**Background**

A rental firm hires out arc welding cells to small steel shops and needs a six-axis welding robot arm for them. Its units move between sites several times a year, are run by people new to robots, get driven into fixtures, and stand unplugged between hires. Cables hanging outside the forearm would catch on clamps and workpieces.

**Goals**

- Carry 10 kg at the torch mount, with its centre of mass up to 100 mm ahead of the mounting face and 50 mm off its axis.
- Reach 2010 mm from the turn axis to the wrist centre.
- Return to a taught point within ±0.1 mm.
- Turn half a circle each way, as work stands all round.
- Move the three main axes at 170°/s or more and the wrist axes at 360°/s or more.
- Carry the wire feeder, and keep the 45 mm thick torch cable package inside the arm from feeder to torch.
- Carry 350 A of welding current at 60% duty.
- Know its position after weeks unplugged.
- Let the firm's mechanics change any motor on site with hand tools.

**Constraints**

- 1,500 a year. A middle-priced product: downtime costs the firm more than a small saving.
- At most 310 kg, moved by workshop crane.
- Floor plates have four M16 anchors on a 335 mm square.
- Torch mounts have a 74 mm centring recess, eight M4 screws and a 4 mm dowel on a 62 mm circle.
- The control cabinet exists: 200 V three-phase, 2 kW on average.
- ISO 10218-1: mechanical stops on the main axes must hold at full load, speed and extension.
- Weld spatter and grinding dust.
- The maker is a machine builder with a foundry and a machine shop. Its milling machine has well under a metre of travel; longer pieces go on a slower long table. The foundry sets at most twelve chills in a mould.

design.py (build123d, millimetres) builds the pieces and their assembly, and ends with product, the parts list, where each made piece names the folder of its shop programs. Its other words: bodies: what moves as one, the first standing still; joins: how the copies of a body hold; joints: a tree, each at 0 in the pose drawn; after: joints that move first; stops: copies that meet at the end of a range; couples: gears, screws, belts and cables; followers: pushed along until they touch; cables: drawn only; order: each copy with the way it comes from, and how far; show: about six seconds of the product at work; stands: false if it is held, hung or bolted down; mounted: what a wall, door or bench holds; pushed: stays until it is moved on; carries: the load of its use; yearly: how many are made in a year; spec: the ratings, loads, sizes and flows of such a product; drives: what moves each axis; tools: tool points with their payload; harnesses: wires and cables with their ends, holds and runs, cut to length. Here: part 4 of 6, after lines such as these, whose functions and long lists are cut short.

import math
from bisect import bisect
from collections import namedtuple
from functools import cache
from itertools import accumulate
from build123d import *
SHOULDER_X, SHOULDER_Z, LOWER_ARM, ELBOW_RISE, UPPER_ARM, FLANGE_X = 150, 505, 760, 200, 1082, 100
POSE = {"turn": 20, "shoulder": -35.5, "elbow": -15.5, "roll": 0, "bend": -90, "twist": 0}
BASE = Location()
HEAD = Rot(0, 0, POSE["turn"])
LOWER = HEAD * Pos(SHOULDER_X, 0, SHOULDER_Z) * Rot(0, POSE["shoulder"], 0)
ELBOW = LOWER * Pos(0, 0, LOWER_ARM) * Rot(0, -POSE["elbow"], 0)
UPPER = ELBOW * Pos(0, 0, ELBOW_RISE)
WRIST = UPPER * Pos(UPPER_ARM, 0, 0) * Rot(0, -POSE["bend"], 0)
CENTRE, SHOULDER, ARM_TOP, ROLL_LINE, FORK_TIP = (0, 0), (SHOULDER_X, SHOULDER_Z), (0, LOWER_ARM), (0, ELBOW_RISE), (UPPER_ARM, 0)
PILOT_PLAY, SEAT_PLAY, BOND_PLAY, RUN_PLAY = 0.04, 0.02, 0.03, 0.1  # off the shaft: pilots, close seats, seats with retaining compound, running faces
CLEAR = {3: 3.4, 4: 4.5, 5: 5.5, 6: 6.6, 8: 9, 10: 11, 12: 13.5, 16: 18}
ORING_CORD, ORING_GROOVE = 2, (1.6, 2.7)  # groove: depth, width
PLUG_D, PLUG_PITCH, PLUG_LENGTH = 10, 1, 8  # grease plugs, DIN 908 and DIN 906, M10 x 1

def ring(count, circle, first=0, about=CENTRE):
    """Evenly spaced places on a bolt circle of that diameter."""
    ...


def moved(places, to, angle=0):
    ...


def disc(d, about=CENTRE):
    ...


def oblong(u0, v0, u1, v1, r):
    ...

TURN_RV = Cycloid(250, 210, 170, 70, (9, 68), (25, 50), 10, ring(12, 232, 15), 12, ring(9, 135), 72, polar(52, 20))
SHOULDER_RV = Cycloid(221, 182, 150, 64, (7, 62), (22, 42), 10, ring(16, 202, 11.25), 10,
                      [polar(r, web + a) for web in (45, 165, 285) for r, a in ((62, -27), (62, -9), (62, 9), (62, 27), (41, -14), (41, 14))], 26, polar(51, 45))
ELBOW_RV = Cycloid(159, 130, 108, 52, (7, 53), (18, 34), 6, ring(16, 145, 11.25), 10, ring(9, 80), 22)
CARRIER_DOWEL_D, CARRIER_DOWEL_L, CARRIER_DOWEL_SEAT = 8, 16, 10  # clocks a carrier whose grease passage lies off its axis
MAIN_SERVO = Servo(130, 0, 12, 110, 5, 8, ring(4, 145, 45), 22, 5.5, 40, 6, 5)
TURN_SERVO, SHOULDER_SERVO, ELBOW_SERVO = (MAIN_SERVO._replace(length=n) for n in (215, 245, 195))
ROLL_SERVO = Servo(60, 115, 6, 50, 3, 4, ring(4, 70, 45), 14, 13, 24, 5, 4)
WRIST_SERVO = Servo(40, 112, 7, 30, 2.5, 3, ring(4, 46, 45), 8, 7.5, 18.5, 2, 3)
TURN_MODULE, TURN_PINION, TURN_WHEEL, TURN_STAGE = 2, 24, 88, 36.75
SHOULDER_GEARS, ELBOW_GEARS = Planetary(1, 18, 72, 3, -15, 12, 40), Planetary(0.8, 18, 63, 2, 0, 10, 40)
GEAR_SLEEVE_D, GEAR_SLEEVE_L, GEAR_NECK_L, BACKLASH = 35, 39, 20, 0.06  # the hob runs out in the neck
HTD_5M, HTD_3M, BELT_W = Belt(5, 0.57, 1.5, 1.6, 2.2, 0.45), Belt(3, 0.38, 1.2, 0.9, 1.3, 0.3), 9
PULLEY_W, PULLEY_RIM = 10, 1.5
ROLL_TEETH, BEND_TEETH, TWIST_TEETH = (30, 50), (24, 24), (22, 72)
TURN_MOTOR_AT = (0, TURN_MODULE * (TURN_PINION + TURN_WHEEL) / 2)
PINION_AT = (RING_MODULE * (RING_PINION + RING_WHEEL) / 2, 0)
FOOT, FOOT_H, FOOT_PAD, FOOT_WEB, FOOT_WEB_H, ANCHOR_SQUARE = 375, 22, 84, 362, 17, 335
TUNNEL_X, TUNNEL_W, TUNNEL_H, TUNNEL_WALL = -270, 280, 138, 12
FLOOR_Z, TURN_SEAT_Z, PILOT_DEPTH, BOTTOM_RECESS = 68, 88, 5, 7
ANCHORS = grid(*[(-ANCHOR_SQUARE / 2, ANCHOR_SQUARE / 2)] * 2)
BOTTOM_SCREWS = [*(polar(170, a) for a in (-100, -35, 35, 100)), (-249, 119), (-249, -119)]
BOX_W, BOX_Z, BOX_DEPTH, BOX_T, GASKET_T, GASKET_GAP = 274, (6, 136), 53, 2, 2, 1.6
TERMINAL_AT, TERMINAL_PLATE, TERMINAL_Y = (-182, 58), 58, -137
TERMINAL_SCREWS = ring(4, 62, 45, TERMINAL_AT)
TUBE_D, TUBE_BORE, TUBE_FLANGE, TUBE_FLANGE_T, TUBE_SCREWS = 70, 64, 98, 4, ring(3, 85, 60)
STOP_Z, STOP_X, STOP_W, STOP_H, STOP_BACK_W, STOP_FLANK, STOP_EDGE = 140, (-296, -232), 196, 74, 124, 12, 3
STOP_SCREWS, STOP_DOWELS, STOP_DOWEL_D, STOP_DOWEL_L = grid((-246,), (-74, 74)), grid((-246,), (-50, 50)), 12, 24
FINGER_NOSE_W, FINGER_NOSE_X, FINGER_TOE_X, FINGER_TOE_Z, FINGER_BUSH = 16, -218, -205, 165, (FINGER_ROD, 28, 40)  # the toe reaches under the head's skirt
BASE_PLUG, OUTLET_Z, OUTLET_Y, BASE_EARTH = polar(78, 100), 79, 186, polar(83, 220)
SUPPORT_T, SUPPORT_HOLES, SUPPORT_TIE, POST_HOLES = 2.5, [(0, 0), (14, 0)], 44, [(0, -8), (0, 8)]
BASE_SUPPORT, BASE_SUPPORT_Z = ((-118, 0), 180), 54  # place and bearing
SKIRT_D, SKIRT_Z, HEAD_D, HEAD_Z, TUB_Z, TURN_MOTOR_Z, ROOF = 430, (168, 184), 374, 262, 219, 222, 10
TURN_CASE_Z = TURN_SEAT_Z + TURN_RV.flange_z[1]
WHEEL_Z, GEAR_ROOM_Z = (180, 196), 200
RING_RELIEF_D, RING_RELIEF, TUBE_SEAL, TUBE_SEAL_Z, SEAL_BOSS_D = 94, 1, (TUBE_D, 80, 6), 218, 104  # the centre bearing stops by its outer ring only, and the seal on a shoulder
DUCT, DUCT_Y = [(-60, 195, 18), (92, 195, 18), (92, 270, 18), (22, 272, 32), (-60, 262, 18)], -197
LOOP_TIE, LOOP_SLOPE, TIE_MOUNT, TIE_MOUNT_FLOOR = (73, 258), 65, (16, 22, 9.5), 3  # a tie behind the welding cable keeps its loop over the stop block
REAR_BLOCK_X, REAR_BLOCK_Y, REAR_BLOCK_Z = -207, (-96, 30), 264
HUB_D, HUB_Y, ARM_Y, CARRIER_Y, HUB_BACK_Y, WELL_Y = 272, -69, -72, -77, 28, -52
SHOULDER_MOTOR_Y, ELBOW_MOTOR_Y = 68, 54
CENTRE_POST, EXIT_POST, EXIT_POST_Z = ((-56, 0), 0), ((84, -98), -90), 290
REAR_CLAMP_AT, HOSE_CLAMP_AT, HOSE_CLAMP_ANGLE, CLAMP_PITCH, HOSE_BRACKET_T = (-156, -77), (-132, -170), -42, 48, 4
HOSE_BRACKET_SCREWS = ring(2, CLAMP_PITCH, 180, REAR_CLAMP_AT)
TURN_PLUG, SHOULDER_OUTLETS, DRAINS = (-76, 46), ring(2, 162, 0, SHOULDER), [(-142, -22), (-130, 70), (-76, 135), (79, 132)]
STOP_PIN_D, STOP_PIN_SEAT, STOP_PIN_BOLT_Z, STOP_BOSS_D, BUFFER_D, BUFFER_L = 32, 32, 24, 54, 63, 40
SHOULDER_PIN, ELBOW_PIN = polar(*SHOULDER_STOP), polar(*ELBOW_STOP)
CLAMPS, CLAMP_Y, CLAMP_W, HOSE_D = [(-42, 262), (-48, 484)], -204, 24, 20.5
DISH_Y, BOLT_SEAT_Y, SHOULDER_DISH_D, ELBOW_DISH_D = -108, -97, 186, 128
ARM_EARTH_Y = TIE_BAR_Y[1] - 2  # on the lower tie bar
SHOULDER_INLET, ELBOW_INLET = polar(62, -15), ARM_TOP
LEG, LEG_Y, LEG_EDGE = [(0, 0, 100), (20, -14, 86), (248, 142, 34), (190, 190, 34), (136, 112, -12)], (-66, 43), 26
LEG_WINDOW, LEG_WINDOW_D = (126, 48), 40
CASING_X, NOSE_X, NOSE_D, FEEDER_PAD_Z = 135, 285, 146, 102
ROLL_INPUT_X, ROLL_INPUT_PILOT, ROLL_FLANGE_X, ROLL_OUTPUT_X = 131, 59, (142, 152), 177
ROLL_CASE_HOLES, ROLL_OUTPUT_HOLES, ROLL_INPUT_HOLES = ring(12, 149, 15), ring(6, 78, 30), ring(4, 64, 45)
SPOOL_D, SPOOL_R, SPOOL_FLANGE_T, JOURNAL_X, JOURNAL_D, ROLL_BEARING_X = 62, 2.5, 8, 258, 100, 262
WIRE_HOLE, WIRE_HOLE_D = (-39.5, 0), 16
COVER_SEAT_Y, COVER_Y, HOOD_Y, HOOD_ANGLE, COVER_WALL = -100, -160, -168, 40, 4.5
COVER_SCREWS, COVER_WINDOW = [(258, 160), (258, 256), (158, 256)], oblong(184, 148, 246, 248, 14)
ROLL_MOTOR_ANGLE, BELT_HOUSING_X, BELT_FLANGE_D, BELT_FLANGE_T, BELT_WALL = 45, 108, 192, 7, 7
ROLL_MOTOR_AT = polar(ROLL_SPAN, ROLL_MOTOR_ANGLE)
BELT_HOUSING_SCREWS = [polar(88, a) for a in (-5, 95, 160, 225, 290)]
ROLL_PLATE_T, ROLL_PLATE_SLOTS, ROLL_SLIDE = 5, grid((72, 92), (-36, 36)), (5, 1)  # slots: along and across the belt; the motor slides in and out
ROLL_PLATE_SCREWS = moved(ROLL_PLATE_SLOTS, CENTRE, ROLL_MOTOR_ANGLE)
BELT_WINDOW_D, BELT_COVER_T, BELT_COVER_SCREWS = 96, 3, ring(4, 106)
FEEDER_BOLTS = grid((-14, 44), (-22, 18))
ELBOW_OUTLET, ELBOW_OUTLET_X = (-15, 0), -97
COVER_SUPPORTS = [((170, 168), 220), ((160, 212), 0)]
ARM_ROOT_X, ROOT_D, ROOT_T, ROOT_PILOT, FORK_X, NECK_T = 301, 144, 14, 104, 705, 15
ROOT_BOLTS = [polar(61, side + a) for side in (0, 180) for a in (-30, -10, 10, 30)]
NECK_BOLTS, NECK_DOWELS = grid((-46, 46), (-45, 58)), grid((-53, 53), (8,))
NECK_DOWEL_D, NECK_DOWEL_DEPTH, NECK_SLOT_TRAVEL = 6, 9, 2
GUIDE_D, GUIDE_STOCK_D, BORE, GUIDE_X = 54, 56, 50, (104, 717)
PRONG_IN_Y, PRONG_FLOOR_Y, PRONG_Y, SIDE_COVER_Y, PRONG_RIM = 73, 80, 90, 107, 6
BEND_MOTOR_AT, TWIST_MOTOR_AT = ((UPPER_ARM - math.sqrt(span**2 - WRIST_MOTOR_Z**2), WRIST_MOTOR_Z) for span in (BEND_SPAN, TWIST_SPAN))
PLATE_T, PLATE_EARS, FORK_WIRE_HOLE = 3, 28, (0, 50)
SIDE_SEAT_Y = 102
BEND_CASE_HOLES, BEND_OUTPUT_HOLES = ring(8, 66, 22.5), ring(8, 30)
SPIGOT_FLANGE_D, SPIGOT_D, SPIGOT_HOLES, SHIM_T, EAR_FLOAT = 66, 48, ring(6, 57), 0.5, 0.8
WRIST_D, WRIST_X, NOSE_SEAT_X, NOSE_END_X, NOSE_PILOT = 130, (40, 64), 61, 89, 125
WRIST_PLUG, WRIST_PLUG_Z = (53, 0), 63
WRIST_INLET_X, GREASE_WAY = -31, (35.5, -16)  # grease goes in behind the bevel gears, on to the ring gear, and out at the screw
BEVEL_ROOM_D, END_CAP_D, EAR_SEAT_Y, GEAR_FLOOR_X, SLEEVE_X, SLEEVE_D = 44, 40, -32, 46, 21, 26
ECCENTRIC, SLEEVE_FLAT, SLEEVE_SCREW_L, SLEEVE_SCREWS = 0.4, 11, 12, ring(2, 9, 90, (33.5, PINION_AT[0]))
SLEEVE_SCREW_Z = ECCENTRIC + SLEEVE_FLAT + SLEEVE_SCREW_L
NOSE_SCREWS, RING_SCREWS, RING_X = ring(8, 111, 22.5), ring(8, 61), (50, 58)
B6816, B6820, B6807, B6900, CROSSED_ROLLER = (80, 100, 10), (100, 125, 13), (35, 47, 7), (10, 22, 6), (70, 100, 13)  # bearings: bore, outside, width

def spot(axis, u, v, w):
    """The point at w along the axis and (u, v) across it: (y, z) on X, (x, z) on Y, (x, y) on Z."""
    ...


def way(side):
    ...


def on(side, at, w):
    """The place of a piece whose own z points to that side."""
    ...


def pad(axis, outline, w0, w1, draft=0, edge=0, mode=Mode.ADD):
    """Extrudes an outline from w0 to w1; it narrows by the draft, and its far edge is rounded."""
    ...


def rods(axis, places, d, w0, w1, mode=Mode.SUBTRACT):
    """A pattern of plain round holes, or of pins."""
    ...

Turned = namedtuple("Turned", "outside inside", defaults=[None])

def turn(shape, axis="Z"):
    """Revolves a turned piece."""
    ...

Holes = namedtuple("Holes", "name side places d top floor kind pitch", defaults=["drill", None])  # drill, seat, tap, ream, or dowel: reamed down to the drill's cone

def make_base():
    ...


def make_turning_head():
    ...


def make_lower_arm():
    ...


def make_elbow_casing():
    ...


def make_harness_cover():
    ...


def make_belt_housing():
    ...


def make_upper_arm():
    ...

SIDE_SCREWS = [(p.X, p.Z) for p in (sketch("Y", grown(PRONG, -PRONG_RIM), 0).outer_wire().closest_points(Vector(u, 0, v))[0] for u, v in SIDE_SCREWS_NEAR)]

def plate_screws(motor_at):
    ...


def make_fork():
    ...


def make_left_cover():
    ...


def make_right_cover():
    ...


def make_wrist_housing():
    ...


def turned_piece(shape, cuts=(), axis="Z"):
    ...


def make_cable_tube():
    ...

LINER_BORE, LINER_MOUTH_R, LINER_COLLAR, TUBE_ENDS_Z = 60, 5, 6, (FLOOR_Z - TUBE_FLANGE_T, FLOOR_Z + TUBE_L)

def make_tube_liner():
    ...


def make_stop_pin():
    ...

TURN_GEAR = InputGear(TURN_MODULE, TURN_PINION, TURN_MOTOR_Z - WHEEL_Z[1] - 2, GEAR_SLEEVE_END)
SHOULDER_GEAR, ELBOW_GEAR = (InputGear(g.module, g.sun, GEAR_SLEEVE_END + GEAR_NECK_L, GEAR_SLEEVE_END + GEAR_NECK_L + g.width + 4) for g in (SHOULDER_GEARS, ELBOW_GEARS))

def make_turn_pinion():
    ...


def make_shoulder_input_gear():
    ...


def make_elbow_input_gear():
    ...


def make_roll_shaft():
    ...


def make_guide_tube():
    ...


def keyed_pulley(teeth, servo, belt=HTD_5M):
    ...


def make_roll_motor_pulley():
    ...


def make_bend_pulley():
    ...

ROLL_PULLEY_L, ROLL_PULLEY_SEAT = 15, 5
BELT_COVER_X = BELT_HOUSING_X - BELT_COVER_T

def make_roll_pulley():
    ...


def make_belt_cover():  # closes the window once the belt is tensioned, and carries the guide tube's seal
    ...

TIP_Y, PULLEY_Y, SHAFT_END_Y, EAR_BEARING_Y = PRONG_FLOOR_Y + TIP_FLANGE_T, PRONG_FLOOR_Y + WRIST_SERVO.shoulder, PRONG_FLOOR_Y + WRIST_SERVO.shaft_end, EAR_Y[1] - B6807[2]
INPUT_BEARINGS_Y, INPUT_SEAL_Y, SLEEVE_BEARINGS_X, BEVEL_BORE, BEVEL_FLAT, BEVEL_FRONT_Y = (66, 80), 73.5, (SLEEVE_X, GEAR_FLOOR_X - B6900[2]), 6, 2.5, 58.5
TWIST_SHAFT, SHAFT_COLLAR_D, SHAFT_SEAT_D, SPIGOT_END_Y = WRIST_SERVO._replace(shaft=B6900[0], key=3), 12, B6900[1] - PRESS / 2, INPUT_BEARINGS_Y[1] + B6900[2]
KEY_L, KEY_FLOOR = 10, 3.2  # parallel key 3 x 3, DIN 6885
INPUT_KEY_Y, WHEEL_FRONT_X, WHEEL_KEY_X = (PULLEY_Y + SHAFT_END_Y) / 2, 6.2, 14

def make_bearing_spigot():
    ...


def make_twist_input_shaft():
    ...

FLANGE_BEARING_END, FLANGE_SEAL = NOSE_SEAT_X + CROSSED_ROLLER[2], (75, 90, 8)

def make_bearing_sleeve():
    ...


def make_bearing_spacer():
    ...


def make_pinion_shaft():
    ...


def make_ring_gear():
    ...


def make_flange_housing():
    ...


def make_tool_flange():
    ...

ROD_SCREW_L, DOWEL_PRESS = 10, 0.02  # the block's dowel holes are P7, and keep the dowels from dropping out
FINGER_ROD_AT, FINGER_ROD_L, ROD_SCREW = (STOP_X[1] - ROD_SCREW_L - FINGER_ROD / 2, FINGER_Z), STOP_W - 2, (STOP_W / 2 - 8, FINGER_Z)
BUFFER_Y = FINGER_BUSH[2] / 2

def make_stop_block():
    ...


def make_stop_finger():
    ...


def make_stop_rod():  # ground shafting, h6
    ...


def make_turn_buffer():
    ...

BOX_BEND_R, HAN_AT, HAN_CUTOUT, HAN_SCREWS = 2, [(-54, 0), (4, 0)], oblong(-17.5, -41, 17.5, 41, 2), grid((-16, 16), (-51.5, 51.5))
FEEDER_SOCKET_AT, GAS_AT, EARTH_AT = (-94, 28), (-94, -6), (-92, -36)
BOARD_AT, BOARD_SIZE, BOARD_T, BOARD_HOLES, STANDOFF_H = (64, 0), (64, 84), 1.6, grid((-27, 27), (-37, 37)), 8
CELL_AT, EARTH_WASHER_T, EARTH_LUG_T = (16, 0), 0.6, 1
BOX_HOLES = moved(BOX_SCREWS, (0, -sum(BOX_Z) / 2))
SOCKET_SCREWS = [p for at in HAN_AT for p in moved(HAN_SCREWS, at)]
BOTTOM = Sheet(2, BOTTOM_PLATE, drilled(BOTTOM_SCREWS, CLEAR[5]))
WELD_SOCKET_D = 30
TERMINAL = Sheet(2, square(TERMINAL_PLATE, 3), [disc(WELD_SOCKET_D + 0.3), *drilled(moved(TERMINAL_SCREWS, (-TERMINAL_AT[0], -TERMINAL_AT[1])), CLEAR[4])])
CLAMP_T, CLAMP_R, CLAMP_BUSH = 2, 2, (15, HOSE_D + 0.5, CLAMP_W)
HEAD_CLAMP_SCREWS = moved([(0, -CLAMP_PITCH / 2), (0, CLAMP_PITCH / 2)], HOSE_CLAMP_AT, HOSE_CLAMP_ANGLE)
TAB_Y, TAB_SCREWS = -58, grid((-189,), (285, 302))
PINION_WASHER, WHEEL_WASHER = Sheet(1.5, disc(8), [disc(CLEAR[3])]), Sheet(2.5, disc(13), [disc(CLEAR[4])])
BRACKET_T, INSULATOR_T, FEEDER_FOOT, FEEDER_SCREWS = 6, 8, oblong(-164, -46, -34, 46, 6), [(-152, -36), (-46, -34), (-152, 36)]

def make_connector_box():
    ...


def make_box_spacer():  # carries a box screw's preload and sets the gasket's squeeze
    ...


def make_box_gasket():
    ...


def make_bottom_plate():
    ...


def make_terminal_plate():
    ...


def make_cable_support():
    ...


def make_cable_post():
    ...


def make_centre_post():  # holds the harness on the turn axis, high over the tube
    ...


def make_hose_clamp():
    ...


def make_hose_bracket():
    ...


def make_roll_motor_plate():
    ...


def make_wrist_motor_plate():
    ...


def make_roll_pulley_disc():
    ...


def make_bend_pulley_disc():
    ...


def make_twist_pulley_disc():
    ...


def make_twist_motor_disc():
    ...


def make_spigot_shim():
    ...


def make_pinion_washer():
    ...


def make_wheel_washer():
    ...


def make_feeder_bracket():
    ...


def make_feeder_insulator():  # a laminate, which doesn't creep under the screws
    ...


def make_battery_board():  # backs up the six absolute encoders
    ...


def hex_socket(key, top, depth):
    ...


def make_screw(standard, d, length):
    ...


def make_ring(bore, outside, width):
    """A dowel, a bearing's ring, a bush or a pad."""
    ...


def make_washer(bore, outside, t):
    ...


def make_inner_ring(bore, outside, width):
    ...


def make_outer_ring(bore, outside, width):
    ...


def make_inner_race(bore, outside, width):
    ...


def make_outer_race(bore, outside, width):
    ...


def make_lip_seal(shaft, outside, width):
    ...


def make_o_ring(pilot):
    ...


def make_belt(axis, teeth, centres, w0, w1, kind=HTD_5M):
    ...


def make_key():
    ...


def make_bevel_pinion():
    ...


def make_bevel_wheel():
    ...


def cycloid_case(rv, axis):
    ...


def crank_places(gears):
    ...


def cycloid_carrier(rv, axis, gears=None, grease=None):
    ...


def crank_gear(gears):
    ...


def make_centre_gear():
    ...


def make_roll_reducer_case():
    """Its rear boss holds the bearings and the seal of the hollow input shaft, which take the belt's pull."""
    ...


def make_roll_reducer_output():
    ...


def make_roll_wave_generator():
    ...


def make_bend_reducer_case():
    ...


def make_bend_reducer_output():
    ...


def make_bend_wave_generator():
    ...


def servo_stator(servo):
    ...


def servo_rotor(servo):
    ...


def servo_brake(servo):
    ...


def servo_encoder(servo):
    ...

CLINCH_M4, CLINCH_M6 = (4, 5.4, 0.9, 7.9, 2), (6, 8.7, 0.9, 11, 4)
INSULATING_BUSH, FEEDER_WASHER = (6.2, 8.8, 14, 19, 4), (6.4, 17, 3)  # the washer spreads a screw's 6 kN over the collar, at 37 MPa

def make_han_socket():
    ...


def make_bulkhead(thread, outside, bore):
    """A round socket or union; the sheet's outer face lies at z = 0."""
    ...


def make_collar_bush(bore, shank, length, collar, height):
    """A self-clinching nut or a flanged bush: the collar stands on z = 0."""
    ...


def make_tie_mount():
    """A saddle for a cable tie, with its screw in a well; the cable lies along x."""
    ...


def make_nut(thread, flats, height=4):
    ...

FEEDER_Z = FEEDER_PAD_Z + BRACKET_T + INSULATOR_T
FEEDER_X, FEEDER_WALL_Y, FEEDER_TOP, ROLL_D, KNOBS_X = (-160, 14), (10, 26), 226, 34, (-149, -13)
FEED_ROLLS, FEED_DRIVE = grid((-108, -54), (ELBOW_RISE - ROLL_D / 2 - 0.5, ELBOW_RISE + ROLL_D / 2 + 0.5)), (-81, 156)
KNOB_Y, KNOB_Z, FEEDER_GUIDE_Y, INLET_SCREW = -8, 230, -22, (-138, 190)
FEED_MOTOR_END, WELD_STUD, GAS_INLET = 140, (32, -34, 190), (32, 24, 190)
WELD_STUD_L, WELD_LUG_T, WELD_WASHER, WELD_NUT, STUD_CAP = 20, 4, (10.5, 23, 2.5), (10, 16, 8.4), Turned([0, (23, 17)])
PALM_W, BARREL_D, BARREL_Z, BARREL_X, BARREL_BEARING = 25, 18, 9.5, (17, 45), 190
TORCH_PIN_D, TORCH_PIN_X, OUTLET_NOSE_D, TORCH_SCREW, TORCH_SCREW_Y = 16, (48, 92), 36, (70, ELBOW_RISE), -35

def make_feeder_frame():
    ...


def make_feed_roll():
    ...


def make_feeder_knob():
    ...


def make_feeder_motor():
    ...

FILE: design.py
def make_feeder_outlet():
    with BuildPart() as block:
        pad("X", oblong(WELD_STUD[1], 174, GAS_INLET[1], 218, 4), FEEDER_X[1], 48)
        rods("Y", [WELD_STUD[::2]], 10, WELD_STUD[1], WELD_STUD[1] - WELD_STUD_L, Mode.ADD)
        rods("X", [ROLL_LINE], 16, FEEDER_X[1] - 18, FEEDER_X[1], Mode.ADD)
        rods("X", [ROLL_LINE], OUTLET_NOSE_D, *TORCH_PIN_X, Mode.ADD)
        rods("X", [ROLL_LINE], TORCH_PIN_D, *TORCH_PIN_X)
        rods("X", [ROLL_LINE], 3, FEEDER_X[1] - 18, TORCH_PIN_X[0])
        rods("Y", [TORCH_SCREW], 8, 0, TORCH_SCREW_Y)
    return block.part


def make_torch_socket():
    at = [(TORCH_SCREW[0], 0)]
    return turned_piece(Turned([48, (64, 56), (72, 84), (58, 98)], [48, (OUTLET_NOSE_D, 98)]), [Holes("", "-Y", at, 15, -40, TORCH_SCREW_Y, "seat"), Holes("", "-Y", at, CLEAR[8], TORCH_SCREW_Y, 0)], "X")


def make_welding_lug():
    """A tubular crimp lug: the palm lies on z = 0, and the barrel, crimped solid, points along x."""
    with BuildPart() as lug:
        pad("Z", [(0, 0, PALM_W / 2), (BARREL_X[0], 0, BARREL_D / 2 - 2)], 0, WELD_LUG_T)
        pad("X", disc(BARREL_D, (0, BARREL_Z)), *BARREL_X[::-1], 0, 6)
        rods("Z", [CENTRE], WELD_WASHER[0], 0, WELD_LUG_T)
    return lug.part


def make_stud_cap():
    with BuildPart() as cap:
        turn(STUD_CAP)
        hex_socket(WELD_NUT[1] - 0.2, 15, 15)
    return cap.part


# ================================================================ Places of the drives
BOX = on("+X", (0, sum(BOX_Z) / 2), TUNNEL_X - GASKET_GAP - BOX_DEPTH)
TERMINAL_FACE = on("-Y", TERMINAL_AT, TERMINAL_Y)
TIP = UPPER * Pos(UPPER_ARM, 0, 0)
PINION_LINE = WRIST * Pos(0, *PINION_AT)
TURN_MOTOR = HEAD * on("-Z", TURN_MOTOR_AT, TURN_MOTOR_Z)
SHOULDER_MOTOR = HEAD * on("-Y", SHOULDER, SHOULDER_MOTOR_Y) * Rot(0, 0, -90)
ELBOW_MOTOR = ELBOW * on("-Y", CENTRE, ELBOW_MOTOR_Y) * Rot(0, 0, 90)
ROLL_MOTOR = UPPER * on("+X", ROLL_MOTOR_AT, BELT_HOUSING_X - ROLL_PLATE_T) * Rot(0, 0, ROLL_MOTOR_ANGLE + 180)
BEND_MOTOR, TWIST_MOTOR = UPPER * on("-Y", BEND_MOTOR_AT, -PRONG_FLOOR_Y), UPPER * on("+Y", TWIST_MOTOR_AT, PRONG_FLOOR_Y)
BEND_INPUT, TWIST_INPUT = TIP * on("-Y", CENTRE, -PRONG_FLOOR_Y), TIP * on("+Y", CENTRE, PRONG_FLOOR_Y)
ROLL_INPUT = UPPER * on("+X", CENTRE, ROLL_INPUT_X - ROLL_PULLEY_L)
STOP_PINS = (LOWER * on("+Y", SHOULDER_PIN, ARM_Y), ELBOW * on("-Y", ELBOW_PIN, HUB_Y))
CARRIER_DOWELS = (on("+Z", TURN_RV.dowel, TURN_SEAT_Z), LOWER * on("+Y", SHOULDER_RV.dowel, CARRIER_Y))
TIE_MOUNT_PLACE = HEAD * on("-Y", LOOP_TIE, DUCT_Y) * Rot(0, 0, LOOP_SLOPE)
WELD_LUG = ELBOW * on("-Y", WELD_STUD[::2], WELD_STUD[1] - WELD_LUG_T) * Rot(0, 0, BARREL_BEARING)
HOSE_CLAMPS = [HEAD * Pos(*HEAD_CLAMP_SCREWS[0], REAR_BLOCK_Z + HOSE_BRACKET_T) * Rot(0, 0, HOSE_CLAMP_ANGLE + 90), *(LOWER * on("-Y", (x - CLAMP_PITCH / 2, z), CLAMP_Y) for x, z in CLAMPS),
               HEAD * Pos(*HOSE_BRACKET_SCREWS[0], REAR_BLOCK_Z + HOSE_BRACKET_T)]
SERVOS = [(TURN_SERVO, TURN_MOTOR), (SHOULDER_SERVO, SHOULDER_MOTOR), (ELBOW_SERVO, ELBOW_MOTOR), (ROLL_SERVO, ROLL_MOTOR), (WRIST_SERVO, BEND_MOTOR), (WRIST_SERVO, TWIST_MOTOR)]
DISC_Z = PULLEY_RIM + PULLEY_W
BUSH_BORE, BUSH_L, SEAL_WASHER = 12, 14, (5.2, 9, 1)


def lifted(place, z):
    return place * Pos(0, 0, z)


def point(frame, *at):
    return [round(v, 3) for v in (frame * Pos(*at)).position]


def heading(frame, *to):
    return [round(v, 6) for v in ((frame * Pos(way(*to) if len(to) == 1 else to)).position - frame.position).normalized()]


def cranks(rv, gears, at, sun):
    """The crank gears on a carrier, each turned into mesh with the input gear, whose first tooth has the bearing sun."""
    bearings = [gears.first + 360 * k / gears.count for k in range(gears.count)]
    return [LOWER * Pos(spot("Y", *p, CARRIER_Y + rv.carrier_h)) * Rot(0, -(a + 180 + (180 + (a - sun) * gears.sun) / gears.planet), 0) for p, a in zip(moved(crank_places(gears), at), bearings)]


SHOULDER_CRANKS, ELBOW_CRANKS = cranks(SHOULDER_RV, SHOULDER_GEARS, CENTRE, POSE["shoulder"] - 90), cranks(ELBOW_RV, ELBOW_GEARS, ARM_TOP, POSE["elbow"] + 90)

# ================================================================ Screws: body, standard, thread, length, frame, the side that they come from, places, height of the seat
Screws = namedtuple("Screws", "body standard d length frame side places seat")
CAP, BUTTON, GRUB, PLUG, TAPER_PLUG = "ISO4762", "ISO7380", "ISO4026", "DIN 908", "DIN 906"

# Every screw is set with threadlocker, and the joint faces of reducers, wrist and covers with liquid gasket; neither film is drawn
SCREWS = {name: Screws(*row) for name, row in {
    "Anchor bolt": ("base", CAP, 16, FOOT_H, BASE, "+Z", ANCHORS, FOOT_H),  # drawn down to the floor
    "Turn carrier bolt": ("base", CAP, 12, 40, BASE, "-Z", TURN_RV.carrier_holes, FLOOR_Z),
    "Cable tube screw": ("base", BUTTON, 4, 12, BASE, "-Z", TUBE_SCREWS, FLOOR_Z - TUBE_FLANGE_T),
    "Base support screw": ("base", BUTTON, 5, 10, BASE, "-Z", moved(SUPPORT_HOLES, *BASE_SUPPORT), BASE_SUPPORT_Z - SUPPORT_T),
    "Bottom plate screw": ("base", BUTTON, 5, 10, BASE, "-Z", BOTTOM_SCREWS, BOTTOM_RECESS - BOTTOM.t),
    "Stop bolt": ("base", CAP, 10, 25, BASE, "-Z", STOP_SCREWS, TUNNEL_H - 11),
    "Stop rod screw": ("base", GRUB, 6, ROD_SCREW_L, BASE, "+X", [ROD_SCREW], STOP_X[1]),
    "Box screw": ("base", CAP, 5, 65, BOX, "-Z", BOX_HOLES, 0),
    "Socket screw": ("base", CAP, 4, 8, BOX, "-Z", [p for at in HAN_AT for p in moved(HAN_SCREWS, at)], -4),
    "Board screw": ("base", BUTTON, 3, 6, BOX, "+Z", moved(BOARD_HOLES, BOARD_AT), STANDOFF_H + BOARD_T),
    "Terminal plate screw": ("base", BUTTON, 4, 8, BASE, "-Y", TERMINAL_SCREWS, TERMINAL_Y - TERMINAL.t),
    "Turn grease outlet": ("base", TAPER_PLUG, PLUG_D, PLUG_LENGTH, BASE, "+Y", [(BASE_PLUG[0], OUTLET_Z)], OUTLET_Y),
    "Base earth screw": ("base", BUTTON, 5, 10, BASE, "-Z", [BASE_EARTH], FLOOR_Z - EARTH_WASHER_T - EARTH_LUG_T),
    "Turn grease inlet": ("head", PLUG, PLUG_D, PLUG_LENGTH, HEAD, "+Z", [TURN_PLUG], TUB_Z - 2),
    "Turn case bolt": ("head", CAP, 10, 40, HEAD, "-Z", TURN_RV.case_holes, TURN_SEAT_Z + TURN_RV.flange_z[0]),
    "Turn motor bolt": ("head", CAP, 8, 25, TURN_MOTOR, "-Z", MAIN_SERVO.holes, -MAIN_SERVO.flange_t),
    "Turn pinion screw": ("turn rotor", CAP, 5, 20, TURN_MOTOR, "+Z", [CENTRE], TURN_GEAR.end),
    "Centre post screw": ("head", BUTTON, 5, 10, HEAD, "+Z", moved(POST_HOLES, *CENTRE_POST), TURN_MOTOR_Z + SUPPORT_T),
    "Exit post screw": ("head", BUTTON, 5, 10, HEAD, "+Z", moved(POST_HOLES, *EXIT_POST), EXIT_POST_Z + SUPPORT_T),
    "Tie mount screw": ("head", BUTTON, 5, 10, HEAD, "-Y", [LOOP_TIE], DUCT_Y - TIE_MOUNT_FLOOR),
    "Bracket tab screw": ("head", CAP, 6, 10, HEAD, "-Y", TAB_SCREWS, TAB_Y + HOSE_BRACKET_T),
    "Hose bracket screw": ("head", CAP, 6, 16, HEAD, "+Z", HOSE_BRACKET_SCREWS, REAR_BLOCK_Z + HOSE_BRACKET_T + CLAMP_T),
    "Head clamp screw": ("head", CAP, 6, 10, HEAD, "+Z", HEAD_CLAMP_SCREWS, REAR_BLOCK_Z + HOSE_BRACKET_T + CLAMP_T),
    "Shoulder case bolt": ("head", CAP, 10, 40, HEAD, "-Y", moved(SHOULDER_RV.case_holes, SHOULDER), CARRIER_Y + SHOULDER_RV.flange_z[0]),
    "Shoulder motor bolt": ("head", CAP, 8, 30, SHOULDER_MOTOR, "-Z", MAIN_SERVO.holes, -MAIN_SERVO.flange_t),
    "Shoulder gear screw": ("shoulder rotor", CAP, 5, 55, SHOULDER_MOTOR, "+Z", [CENTRE], SHOULDER_GEAR.end + SEAL_WASHER[2]),
    "Shoulder grease outlet": ("head", PLUG, PLUG_D, PLUG_LENGTH, HEAD, "+Y", SHOULDER_OUTLETS, HUB_BACK_Y - 2),
    "Shoulder grease inlet": ("lower arm", PLUG, PLUG_D, PLUG_LENGTH, LOWER, "-Y", [SHOULDER_INLET], DISH_Y + 2),
    "Shoulder carrier bolt": ("lower arm", CAP, 10, 40, LOWER, "-Y", SHOULDER_RV.carrier_holes, BOLT_SEAT_Y),
    "Arm clamp screw": ("lower arm", CAP, 6, 12, LOWER, "-Y", [p for at in CLAMPS for p in ring(2, CLAMP_PITCH, 0, at)], CLAMP_Y - CLAMP_T),
    "Arm earth screw": ("lower arm", BUTTON, 5, 10, LOWER, "+Y", CLAMPS[:1], ARM_EARTH_Y + EARTH_WASHER_T + EARTH_LUG_T),
    "Shoulder stop bolt": ("lower arm", CAP, 8, 70, STOP_PINS[0], "+Z", [CENTRE], STOP_PIN_BOLT_Z),
    "Elbow stop bolt": ("elbow", CAP, 8, 70, STOP_PINS[1], "+Z", [CENTRE], STOP_PIN_BOLT_Z),
    "Elbow carrier bolt": ("lower arm", CAP, 10, 40, LOWER, "-Y", moved(ELBOW_RV.carrier_holes, ARM_TOP), BOLT_SEAT_Y),
    "Elbow grease inlet": ("lower arm", PLUG, PLUG_D, PLUG_LENGTH, LOWER, "-Y", [ELBOW_INLET], DISH_Y + 2),
    "Elbow grease outlet": ("elbow", PLUG, PLUG_D, PLUG_LENGTH, ELBOW, "-X", [ELBOW_OUTLET], ELBOW_OUTLET_X),
    "Elbow case bolt": ("elbow", CAP, 6, 30, ELBOW, "-Y", ELBOW_RV.case_holes, CARRIER_Y + ELBOW_RV.flange_z[0]),
    "Elbow motor bolt": ("elbow", CAP, 8, 30, ELBOW_MOTOR, "-Z", MAIN_SERVO.holes, -MAIN_SERVO.flange_t),
    "Elbow gear screw": ("elbow rotor", CAP, 5, 55, ELBOW_MOTOR, "+Z", [CENTRE], ELBOW_GEAR.end + SEAL_WASHER[2]),
    "Roll case screw": ("elbow", CAP, 4, 20, UPPER, "-X", ROLL_CASE_HOLES, ROLL_FLANGE_X[0]),
    "Roll pulley screw": ("roll input", CAP, 3, 16, ROLL_INPUT, "-Z", ROLL_INPUT_HOLES, ROLL_PULLEY_SEAT),
    "Belt housing screw": ("elbow", CAP, 5, 16, UPPER, "-X", BELT_HOUSING_SCREWS, CASING_X - BELT_FLANGE_T),
    "Belt cover screw": ("elbow", BUTTON, 4, 10, UPPER, "-X", BELT_COVER_SCREWS, BELT_COVER_X),
    "Roll motor screw": ("elbow", CAP, 4, 10, ROLL_MOTOR, "-Z", ROLL_SERVO.holes, -ROLL_SERVO.flange_t),
    "Roll plate screw": ("elbow", CAP, 4, 12, UPPER, "-X", ROLL_PLATE_SCREWS, BELT_HOUSING_X - ROLL_PLATE_T),
    "Roll end screw": ("roll rotor", BUTTON, 4, 10, ROLL_MOTOR, "+Z", [CENTRE], ROLL_SERVO.shoulder + DISC_Z + PULLEY_RIM),
    "Elbow support screw": ("elbow", BUTTON, 5, 10, ELBOW, "-Y", [p for s in COVER_SUPPORTS for p in moved(SUPPORT_HOLES, *s)], COVER_SEAT_Y - SUPPORT_T),
    "Harness cover screw": ("elbow", CAP, 5, 50, ELBOW, "-Y", COVER_SCREWS, COVER_SEAT_Y - 40),
    "Feeder bracket bolt": ("elbow", CAP, 8, 20, ELBOW, "+Z", FEEDER_BOLTS, FEEDER_PAD_Z + BRACKET_T),
    "Feeder screw": ("elbow", CAP, 6, 30, ELBOW, "+Z", FEEDER_SCREWS, FEEDER_Z + 8 + INSULATING_BUSH[4] + FEEDER_WASHER[2]),
    "Inlet guide screw": ("elbow", CAP, 5, 10, ELBOW, "-Y", [INLET_SCREW], FEEDER_GUIDE_Y),
    "Torch clamp screw": ("elbow", CAP, 8, 30, ELBOW, "-Y", [TORCH_SCREW], TORCH_SCREW_Y),
    "Roll shaft screw": ("upper arm", CAP, 5, 16, UPPER, "+X", ROLL_OUTPUT_HOLES, ROLL_OUTPUT_X + SPOOL_FLANGE_T),
    "Root bolt": ("upper arm", CAP, 6, 25, UPPER, "+X", ROOT_BOLTS, ARM_ROOT_X + ROOT_T),
    "Neck bolt": ("upper arm", CAP, 8, 30, UPPER, "-X", NECK_BOLTS, FORK_X - NECK_T),
    "Bend case screw": ("upper arm", CAP, 3, 12, TIP, "-Y", BEND_CASE_HOLES, -TIP_Y),
    "Spigot screw": ("upper arm", CAP, 3, 10, TIP, "+Y", SPIGOT_HOLES, TIP_Y),
    "Bend motor screw": ("upper arm", CAP, 3, 8, BEND_MOTOR, "+Z", WRIST_SERVO.holes, PLATE_T),
    "Twist motor screw": ("upper arm", CAP, 3, 8, TWIST_MOTOR, "+Z", WRIST_SERVO.holes, PLATE_T),
    "Bend plate screw": ("upper arm", CAP, 4, 12, BEND_MOTOR, "+Z", plate_screws(CENTRE), PLATE_T),
    "Twist plate screw": ("upper arm", CAP, 4, 12, TWIST_MOTOR, "+Z", plate_screws(CENTRE), PLATE_T),
    **{f"{body.capitalize()} screw": (body, BUTTON, 3, 8, frame, "+Z", [CENTRE], WRIST_SERVO.shoulder + DISC_Z + PULLEY_RIM)
       for body, frame in (("bend rotor", BEND_MOTOR), ("bend input", BEND_INPUT), ("twist rotor", TWIST_MOTOR), ("twist input", TWIST_INPUT))},
    "Left cover screw": ("upper arm", CAP, 4, 20, UPPER, "+Y", SIDE_SCREWS, SIDE_SEAT_Y),
    "Right cover screw": ("upper arm", CAP, 4, 20, UPPER, "-Y", SIDE_SCREWS, -SIDE_SEAT_Y),
    "Bevel pinion screw": ("twist input", BUTTON, 3, 6, TIP, "-Y", [CENTRE], BEVEL_FRONT_Y - PINION_WASHER.t),
    "Bend output screw": ("wrist", CAP, 4, 25, WRIST, "+Y", BEND_OUTPUT_HOLES, EAR_SEAT_Y),
    "Bevel wheel screw": ("pinion shaft", BUTTON, 4, 12, PINION_LINE, "-X", [CENTRE], WHEEL_FRONT_X - WHEEL_WASHER.t),
    "Sleeve set screw": ("wrist", GRUB, 5, SLEEVE_SCREW_L, WRIST, "+Z", SLEEVE_SCREWS, SLEEVE_SCREW_Z),
    "Wrist grease inlet": ("wrist", TAPER_PLUG, PLUG_D, PLUG_LENGTH, WRIST, "-X", [PINION_AT], WRIST_INLET_X),
    "Wrist grease screw": ("wrist", CAP, 5, 6, WRIST, "+Z", [WRIST_PLUG], WRIST_PLUG_Z),
    "Flange housing screw": ("wrist", CAP, 4, 30, WRIST, "+X", NOSE_SCREWS, NOSE_SEAT_X + 22),
    "Ring gear screw": ("flange", CAP, 3, 16, WRIST, "-X", RING_SCREWS, RING_X[0]),
}.items()}
PAINTED_SCREWS = ("Shoulder carrier bolt", "Elbow carrier bolt", "Harness cover screw", "Root bolt", "Neck bolt", "Left cover screw", "Right cover screw", "Belt housing screw", "Flange housing screw",
                  "Shoulder stop bolt", "Elbow stop bolt")


def screws(name):
    s = SCREWS[name]
    return [s.frame * on(s.side, at, s.seat) * make_screw(s.standard, s.d, s.length) for at in s.places]


if __name__ == "__main__":
    assembly = Compound(children=[
        BASE * make_base(),  # Base-1
        Pos(0, 0, BOTTOM_RECESS - BOTTOM.t) * make_bottom_plate(),  # Bottom plate-1
        BOX * make_connector_box(),  # Connector box-1
        lifted(BOX, BOX_DEPTH + GASKET_GAP - GASKET_T) * make_box_gasket(),  # Box gasket-1
        *[BOX * Pos(*at, BOX_T) * make_box_spacer() for at in BOX_HOLES],  # Box spacer
        BOX * Pos(*EARTH_AT) * make_ring(0, 5, 12),  # Earth stud-1
        *[place * make_washer(5.3, 10, EARTH_WASHER_T) for place in (BOX * Pos(*EARTH_AT, BOX_T), on("-Z", BASE_EARTH, FLOOR_Z), LOWER * on("+Y", CLAMPS[0], ARM_EARTH_Y))],  # Earth lock washer
        *[BOX * Pos(*at, BOX_T) * make_collar_bush(*CLINCH_M4) for at in SOCKET_SCREWS],  # Socket nut
        BOX * Pos(*EARTH_AT, BOX_T + EARTH_WASHER_T + EARTH_LUG_T) * make_nut(5, 8, 4.7),  # Earth nut-1
        BOX * Pos(*HAN_AT[0]) * make_han_socket(),  # Power socket-1
        BOX * Pos(*HAN_AT[1]) * make_han_socket(),  # Encoder socket-1
        BOX * Pos(*FEEDER_SOCKET_AT) * make_bulkhead(20, 20, 17),  # Feeder socket-1
        BOX * Pos(*FEEDER_SOCKET_AT, BOX_T) * make_nut(20, 24),  # Feeder socket nut-1
        BOX * Pos(*GAS_AT) * make_bulkhead(14, 16, 8),  # Gas union-1
        BOX * Pos(*GAS_AT, BOX_T) * make_nut(14, 18),  # Gas union nut-1
        *[BOX * Pos(*at) * make_ring(3, 4.2, STANDOFF_H) for at in moved(BOARD_HOLES, BOARD_AT)],  # Standoff
        BOX * Pos(*BOARD_AT, STANDOFF_H) * make_battery_board(),  # Battery board-1
        TERMINAL_FACE * make_terminal_plate(),  # Terminal plate-1
        TERMINAL_FACE * on("-Z", CENTRE, TERMINAL.t) * make_bulkhead(WELD_SOCKET_D, 10, 13),  # Welding socket-1
        TERMINAL_FACE * on("-Z", CENTRE, 0) * make_nut(WELD_SOCKET_D, 36),  # Welding socket nut-1
        BASE * make_stop_block(),  # Stop block-1
        BASE * make_stop_finger(),  # Stop finger-1
        on("+Y", FINGER_ROD_AT, -FINGER_ROD_L / 2) * make_stop_rod(),  # Stop rod-1
        on("+Y", FINGER_ROD_AT, -BUFFER_Y) * make_ring(*FINGER_BUSH),  # Finger bush-1
        *[lifted(on(side, FINGER_ROD_AT, 0), BUFFER_Y) * make_turn_buffer() for side in ("-Y", "+Y")],  # Turn buffer
        *[Pos(*at, STOP_Z - STOP_DOWEL_L / 2) * make_ring(0, STOP_DOWEL_D, STOP_DOWEL_L) for at in STOP_DOWELS],  # Stop dowel
        *[lifted(seat, -CARRIER_DOWEL_SEAT) * make_ring(0, CARRIER_DOWEL_D, CARRIER_DOWEL_L) for seat in CARRIER_DOWELS],  # Carrier dowel
        Pos(0, 0, FLOOR_Z) * make_cable_tube(),  # Cable tube-1
        *[on(side, CENTRE, z) * make_tube_liner() for side, z in zip(("-Z", "+Z"), TUBE_ENDS_Z)],  # Tube liner
        Pos(0, 0, FLOOR_Z + ORING_GROOVE[1] / 2) * make_o_ring(TUBE_D + 2 * ORING_GROOVE[0]),  # Tube O-ring-1
        Pos(*BASE_SUPPORT[0], BASE_SUPPORT_Z - SUPPORT_T) * Rot(0, 0, BASE_SUPPORT[1]) * make_cable_support(),  # Cable support-1
        Pos(0, 0, TURN_SEAT_Z) * cycloid_carrier(TURN_RV, "Z", grease=BASE_PLUG),  # Turn reducer carrier-1
        lifted(HEAD, TURN_SEAT_Z) * cycloid_case(TURN_RV, "Z"),  # Turn reducer case-1
        lifted(HEAD, TURN_CASE_Z + 6) * make_o_ring(TURN_RV.pilot),  # Turn O-ring-1
        HEAD * Rot(0, 0, 180 / TURN_WHEEL) * make_centre_gear(),  # Turn centre gear-1
        lifted(HEAD, GEAR_ROOM_Z) * make_inner_race(*B6816),  # Centre bearing inner-1
        lifted(HEAD, GEAR_ROOM_Z) * make_outer_race(*B6816),  # Centre bearing outer-1
        HEAD * on("-Z", CENTRE, TUBE_SEAL_Z) * make_lip_seal(*TUBE_SEAL),  # Tube seal-1
        HEAD * make_turning_head(),  # Turning head-1
        HEAD * Pos(*CENTRE_POST[0], TURN_MOTOR_Z) * Rot(0, 0, CENTRE_POST[1]) * make_centre_post(),  # Centre post-1
        HEAD * Pos(*EXIT_POST[0], EXIT_POST_Z) * Rot(0, 0, EXIT_POST[1]) * make_cable_post(),  # Cable post-1
        TIE_MOUNT_PLACE * make_tie_mount(),  # Tie mount-1
        lifted(HEAD, REAR_BLOCK_Z) * make_hose_bracket(),  # Hose bracket-1
        *[HEAD * on("-Z", at, REAR_BLOCK_Z) * make_collar_bush(*CLINCH_M6) for at in HEAD_CLAMP_SCREWS],  # Clamp nut
        *[HEAD * on("+Y", at, TAB_Y + 2 * HOSE_BRACKET_T) * make_collar_bush(*CLINCH_M6) for at in TAB_SCREWS],  # Clamp nut
        *[place * make_hose_clamp() for place in HOSE_CLAMPS],  # Hose clamp
        *[place * on("+Y", (CLAMP_PITCH / 2, HOSE_D / 2), -CLAMP_W / 2) * make_ring(*CLAMP_BUSH) for place in HOSE_CLAMPS],  # Clamp bush
        TURN_MOTOR * servo_stator(TURN_SERVO),  # Turn stator-1
        TURN_MOTOR * servo_rotor(TURN_SERVO),  # Turn rotor-1
        TURN_MOTOR * servo_brake(TURN_SERVO),  # Turn brake-1
        TURN_MOTOR * servo_encoder(TURN_SERVO),  # Turn encoder-1
        SHOULDER_MOTOR * servo_stator(SHOULDER_SERVO),  # Shoulder stator-1
        SHOULDER_MOTOR * servo_rotor(SHOULDER_SERVO),  # Shoulder rotor-1
        SHOULDER_MOTOR * servo_brake(SHOULDER_SERVO),  # Shoulder brake-1
        SHOULDER_MOTOR * servo_encoder(SHOULDER_SERVO),  # Shoulder encoder-1
        ELBOW_MOTOR * servo_stator(ELBOW_SERVO),  # Elbow stator-1
        ELBOW_MOTOR * servo_rotor(ELBOW_SERVO),  # Elbow rotor-1
        ELBOW_MOTOR * servo_brake(ELBOW_SERVO),  # Elbow brake-1
        ELBOW_MOTOR * servo_encoder(ELBOW_SERVO),  # Elbow encoder-1
        ROLL_MOTOR * servo_stator(ROLL_SERVO),  # Roll stator-1
        ROLL_MOTOR * servo_rotor(ROLL_SERVO),  # Roll rotor-1
        ROLL_MOTOR * servo_brake(ROLL_SERVO),  # Roll brake-1
        ROLL_MOTOR * servo_encoder(ROLL_SERVO),  # Roll encoder-1
        *[motor * servo_stator(WRIST_SERVO) for motor in (BEND_MOTOR, TWIST_MOTOR)],  # Wrist stator
        *[motor * servo_rotor(WRIST_SERVO) for motor in (BEND_MOTOR, TWIST_MOTOR)],  # Wrist rotor
        *[motor * servo_brake(WRIST_SERVO) for motor in (BEND_MOTOR, TWIST_MOTOR)],  # Wrist brake
        *[motor * servo_encoder(WRIST_SERVO) for motor in (BEND_MOTOR, TWIST_MOTOR)],  # Wrist encoder
        TURN_MOTOR * make_turn_pinion(),  # Turn pinion-1
        SHOULDER_MOTOR * make_shoulder_input_gear(),  # Shoulder input gear-1
        ELBOW_MOTOR * make_elbow_input_gear(),  # Elbow input gear-1
        *[lifted(motor, gear.end) * make_ring(*SEAL_WASHER) for motor, gear in ((SHOULDER_MOTOR, SHOULDER_GEAR), (ELBOW_MOTOR, ELBOW_GEAR))],  # Seal washer
        *[lifted(motor, 2.4) * make_o_ring(MAIN_SERVO.pilot) for motor in (TURN_MOTOR, SHOULDER_MOTOR, ELBOW_MOTOR)],  # Motor O-ring
        *[lifted(motor, 31) * make_lip_seal(GEAR_SLEEVE_D, 50, 7) for motor in (SHOULDER_MOTOR, ELBOW_MOTOR)],  # Input seal
        HEAD * Pos(spot("Y", *SHOULDER, CARRIER_Y)) * cycloid_case(SHOULDER_RV, "Y"),  # Shoulder reducer case-1
        HEAD * on("+Y", SHOULDER, CARRIER_Y + SHOULDER_RV.flange_z[1] + 6) * make_o_ring(SHOULDER_RV.pilot),  # Shoulder O-ring-1
        LOWER * Pos(0, CARRIER_Y, 0) * cycloid_carrier(SHOULDER_RV, "Y", SHOULDER_GEARS, SHOULDER_INLET),  # Shoulder reducer carrier-1
        *[place * crank_gear(SHOULDER_GEARS) for place in SHOULDER_CRANKS],  # Shoulder crank gear
        LOWER * make_lower_arm(),  # Lower arm-1
        *[place * make_stop_pin() for place in STOP_PINS],  # Stop pin
        *[place * make_ring(STOP_PIN_D - SEAT_PLAY, BUFFER_D, BUFFER_L) for place in STOP_PINS],  # Stop buffer
        LOWER * Pos(0, CARRIER_Y, LOWER_ARM) * cycloid_carrier(ELBOW_RV, "Y", ELBOW_GEARS),  # Elbow reducer carrier-1
        *[place * crank_gear(ELBOW_GEARS) for place in ELBOW_CRANKS],  # Elbow crank gear
        ELBOW * Pos(0, CARRIER_Y, 0) * cycloid_case(ELBOW_RV, "Y"),  # Elbow reducer case-1
        ELBOW * on("+Y", CENTRE, CARRIER_Y + ELBOW_RV.flange_z[1] + 6) * make_o_ring(ELBOW_RV.pilot),  # Elbow O-ring-1
        ELBOW * make_elbow_casing(),  # Elbow casing-1
        ELBOW * make_harness_cover(),  # Harness cover-1
        *[ELBOW * on("-Y", at, COVER_SEAT_Y) * Rot(0, 0, bearing) * make_cable_support() for at, bearing in COVER_SUPPORTS],  # Cable support
        ELBOW * on("-Y", LEG_WINDOW, LEG_Y[1] + 2) * make_ring(20, LEG_WINDOW_D, 12),  # Elbow grommet-1
        lifted(ELBOW, FEEDER_PAD_Z) * make_feeder_bracket(),  # Feeder bracket-1
        lifted(ELBOW, FEEDER_PAD_Z + BRACKET_T) * make_feeder_insulator(),  # Feeder insulator-1
        ELBOW * make_feeder_frame(),  # Feeder frame-1

        *[ELBOW * Pos(*at, FEEDER_Z + 8) * make_collar_bush(*INSULATING_BUSH) for at in FEEDER_SCREWS],  # Insulating bush
        *[ELBOW * Pos(*at, FEEDER_Z + 8 + INSULATING_BUSH[4]) * make_washer(*FEEDER_WASHER) for at in FEEDER_SCREWS],  # Feeder washer
        *[ELBOW * on("-Y", at, FEEDER_WALL_Y[0]) * make_feed_roll() for at in (*FEED_ROLLS, FEED_DRIVE)],  # Feed roll
        *[ELBOW * Pos(x, KNOB_Y, KNOB_Z) * make_feeder_knob() for x in KNOBS_X],  # Feeder knob
        ELBOW * on("+Y", FEED_DRIVE, FEEDER_WALL_Y[1]) * make_feeder_motor(),  # Feeder motor-1
        ELBOW * make_feeder_outlet(),  # Feeder outlet-1
        UPPER * make_torch_socket(),  # Torch socket-1
        lifted(WELD_LUG, -WELD_LUG_T) * make_welding_lug(),  # Welding lug-1
        WELD_LUG * make_washer(*WELD_WASHER),  # Welding lug washer-1
        lifted(WELD_LUG, WELD_WASHER[2]) * make_nut(*WELD_NUT),  # Welding lug nut-1
        lifted(WELD_LUG, WELD_WASHER[2]) * make_stud_cap(),  # Stud cap-1
        UPPER * make_roll_reducer_case(),  # Roll reducer case-1
        UPPER * make_roll_reducer_output(),  # Roll reducer output-1
        UPPER * make_roll_wave_generator(),  # Roll wave generator-1
        ROLL_INPUT * make_roll_pulley(),  # Roll pulley-1
        UPPER * make_belt("X", ROLL_TEETH, (ROLL_MOTOR_AT, CENTRE), BELT_HOUSING_X + 10, BELT_HOUSING_X + 10 + BELT_W),  # Roll belt-1
        UPPER * make_belt_housing(),  # Belt housing-1
        ROLL_MOTOR * Rot(0, 0, 180) * make_roll_motor_plate(),  # Roll motor plate-1
        lifted(ROLL_MOTOR, ROLL_SERVO.shoulder) * make_roll_motor_pulley(),  # Roll motor pulley-1
        lifted(ROLL_MOTOR, ROLL_SERVO.shoulder + DISC_Z) * make_roll_pulley_disc(),  # Roll pulley disc-1
        UPPER * make_belt_cover(),  # Belt cover-1
        UPPER * on("+X", CENTRE, BELT_COVER_X) * make_lip_seal(GUIDE_D, 64, 5),  # Bore seal-1
        UPPER * make_roll_shaft(),  # Roll shaft-1
        UPPER * on("+X", CENTRE, ROLL_BEARING_X) * make_inner_race(*B6820),  # Roll bearing inner-1
        UPPER * on("+X", CENTRE, ROLL_BEARING_X) * make_outer_race(*B6820),  # Roll bearing outer-1
        UPPER * on("-X", CENTRE, NOSE_X) * make_lip_seal(105, 125, 8),  # Roll seal-1
        UPPER * on("+X", WIRE_HOLE, JOURNAL_X + 2) * make_ring(BUSH_BORE, WIRE_HOLE_D, BUSH_L),  # Wire bush-1
        UPPER * on("+X", FORK_WIRE_HOLE, FORK_X + 9) * make_ring(BUSH_BORE, WIRE_HOLE_D, BUSH_L),  # Wire bush-2
        UPPER * make_guide_tube(),  # Guide tube-1
        UPPER * make_upper_arm(),  # Upper arm-1
        *[UPPER * on("+X", at, FORK_X - 8) * make_ring(0, NECK_DOWEL_D, 16) for at in NECK_DOWELS],  # Neck dowel
        UPPER * make_fork(),  # Fork-1
        UPPER * make_left_cover(),  # Left cover-1
        UPPER * make_right_cover(),  # Right cover-1
        *[motor * make_wrist_motor_plate() for motor in (BEND_MOTOR, TWIST_MOTOR)],  # Wrist motor plate
        *[lifted(shaft, WRIST_SERVO.shoulder) * make_bend_pulley() for shaft in (BEND_MOTOR, BEND_INPUT)],  # Bend pulley
        *[lifted(shaft, WRIST_SERVO.shoulder + DISC_Z) * make_bend_pulley_disc() for shaft in (BEND_MOTOR, BEND_INPUT)],  # Bend pulley disc
        lifted(TWIST_MOTOR, WRIST_SERVO.shoulder) * keyed_pulley(TWIST_TEETH[0], WRIST_SERVO, HTD_3M),  # Twist motor pulley-1
        lifted(TWIST_INPUT, WRIST_SERVO.shoulder) * keyed_pulley(TWIST_TEETH[1], TWIST_SHAFT, HTD_3M),  # Twist pulley-1
        lifted(TWIST_MOTOR, WRIST_SERVO.shoulder + DISC_Z) * make_twist_motor_disc(),  # Twist motor disc-1
        lifted(TWIST_INPUT, WRIST_SERVO.shoulder + DISC_Z) * make_twist_pulley_disc(),  # Twist pulley disc-1
        UPPER * make_belt("Y", BEND_TEETH, (BEND_MOTOR_AT, FORK_TIP), -PULLEY_Y - 2, -PULLEY_Y - 2 - BELT_W),  # Bend belt-1
        UPPER * make_belt("Y", TWIST_TEETH, (TWIST_MOTOR_AT, FORK_TIP), PULLEY_Y + 2, PULLEY_Y + 2 + BELT_W, HTD_3M),  # Twist belt-1
        TIP * make_bend_reducer_case(),  # Bend reducer case-1
        WRIST * make_bend_reducer_output(),  # Bend reducer output-1
        BEND_INPUT * make_bend_wave_generator(),  # Bend wave generator-1
        TIP * make_bearing_spigot(),  # Bearing spigot-1
        TWIST_INPUT * make_spigot_shim(),  # Spigot shim-1
        TIP * on("-Y", CENTRE, INPUT_SEAL_Y + B6900[2]) * make_lip_seal(*B6900),  # Shaft seal-1
        TIP * on("+Y", CENTRE, EAR_BEARING_Y) * make_inner_race(*B6807),  # Wrist bearing inner-1
        TIP * on("+Y", CENTRE, EAR_BEARING_Y) * make_outer_race(*B6807),  # Wrist bearing outer-1
        TIP * make_twist_input_shaft(),  # Twist input shaft-1
        TIP * on("+X", (INPUT_KEY_Y, 0), KEY_FLOOR) * make_key(),  # Key-1
        PINION_LINE * on("+Y", (WHEEL_KEY_X, 0), KEY_FLOOR) * make_key(),  # Key-2
        *[TIP * on("+Y", CENTRE, y) * make_inner_ring(*B6900) for y in INPUT_BEARINGS_Y],  # Shaft bearing inner
        *[TIP * on("+Y", CENTRE, y) * make_outer_ring(*B6900) for y in INPUT_BEARINGS_Y],  # Shaft bearing outer
        TIP * on("+Y", CENTRE, PINION_AT[0]) * make_bevel_pinion(),  # Bevel pinion-1
        TIP * on("-Y", CENTRE, BEVEL_FRONT_Y) * make_pinion_washer(),  # Pinion washer-1
        WRIST * make_wrist_housing(),  # Wrist housing-1
        WRIST * on("-Y", CENTRE, 31) * make_ring(0, END_CAP_D, 4),  # End cap-1
        PINION_LINE * on("+X", CENTRE, 0) * make_bevel_wheel(),  # Bevel wheel-1
        PINION_LINE * on("-X", CENTRE, WHEEL_FRONT_X) * make_wheel_washer(),  # Wheel washer-1
        PINION_LINE * make_pinion_shaft(),  # Pinion shaft-1
        PINION_LINE * make_bearing_spacer(),  # Bearing spacer-1
        lifted(PINION_LINE, ECCENTRIC) * make_bearing_sleeve(),  # Bearing sleeve-1
        PINION_LINE * on("-X", (0, ECCENTRIC), SLEEVE_X) * make_washer(18, 25, SHIM_T),  # Sleeve shim-1
        *[PINION_LINE * on("+X", CENTRE, x) * make_inner_ring(*B6900) for x in SLEEVE_BEARINGS_X],  # Shaft bearing inner
        *[PINION_LINE * on("+X", CENTRE, x) * make_outer_ring(*B6900) for x in SLEEVE_BEARINGS_X],  # Shaft bearing outer
        WRIST * on("+X", CENTRE, GEAR_FLOOR_X - 5) * make_lip_seal(GUIDE_D, 64, 5),  # Bore seal-2
        WRIST * make_ring_gear(),  # Ring gear-1
        WRIST * make_flange_housing(),  # Flange housing-1
        WRIST * on("+X", CENTRE, NOSE_SEAT_X) * make_inner_race(*CROSSED_ROLLER),  # Flange bearing inner-1
        WRIST * on("+X", CENTRE, NOSE_SEAT_X) * make_outer_race(*CROSSED_ROLLER),  # Flange bearing outer-1
        WRIST * on("-X", CENTRE, NOSE_END_X - 2) * make_lip_seal(*FLANGE_SEAL),  # Flange seal-1
        WRIST * make_tool_flange(),  # Tool flange-1
        *screws("Anchor bolt"),  # Anchor bolt
        *screws("Turn carrier bolt"),  # Turn carrier bolt
        *screws("Cable tube screw"),  # Cable tube screw
        *screws("Base support screw"),  # Base support screw
        *screws("Bottom plate screw"),  # Bottom plate screw
        *screws("Stop bolt"),  # Stop bolt
        *screws("Stop rod screw"),  # Stop rod screw
        *screws("Box screw"),  # Box screw
        *screws("Socket screw"),  # Socket screw
        *screws("Board screw"),  # Board screw
        *screws("Terminal plate screw"),  # Terminal plate screw
        *screws("Turn grease outlet"),  # Turn grease outlet
        *screws("Base earth screw"),  # Base earth screw
        *screws("Turn grease inlet"),  # Turn grease inlet
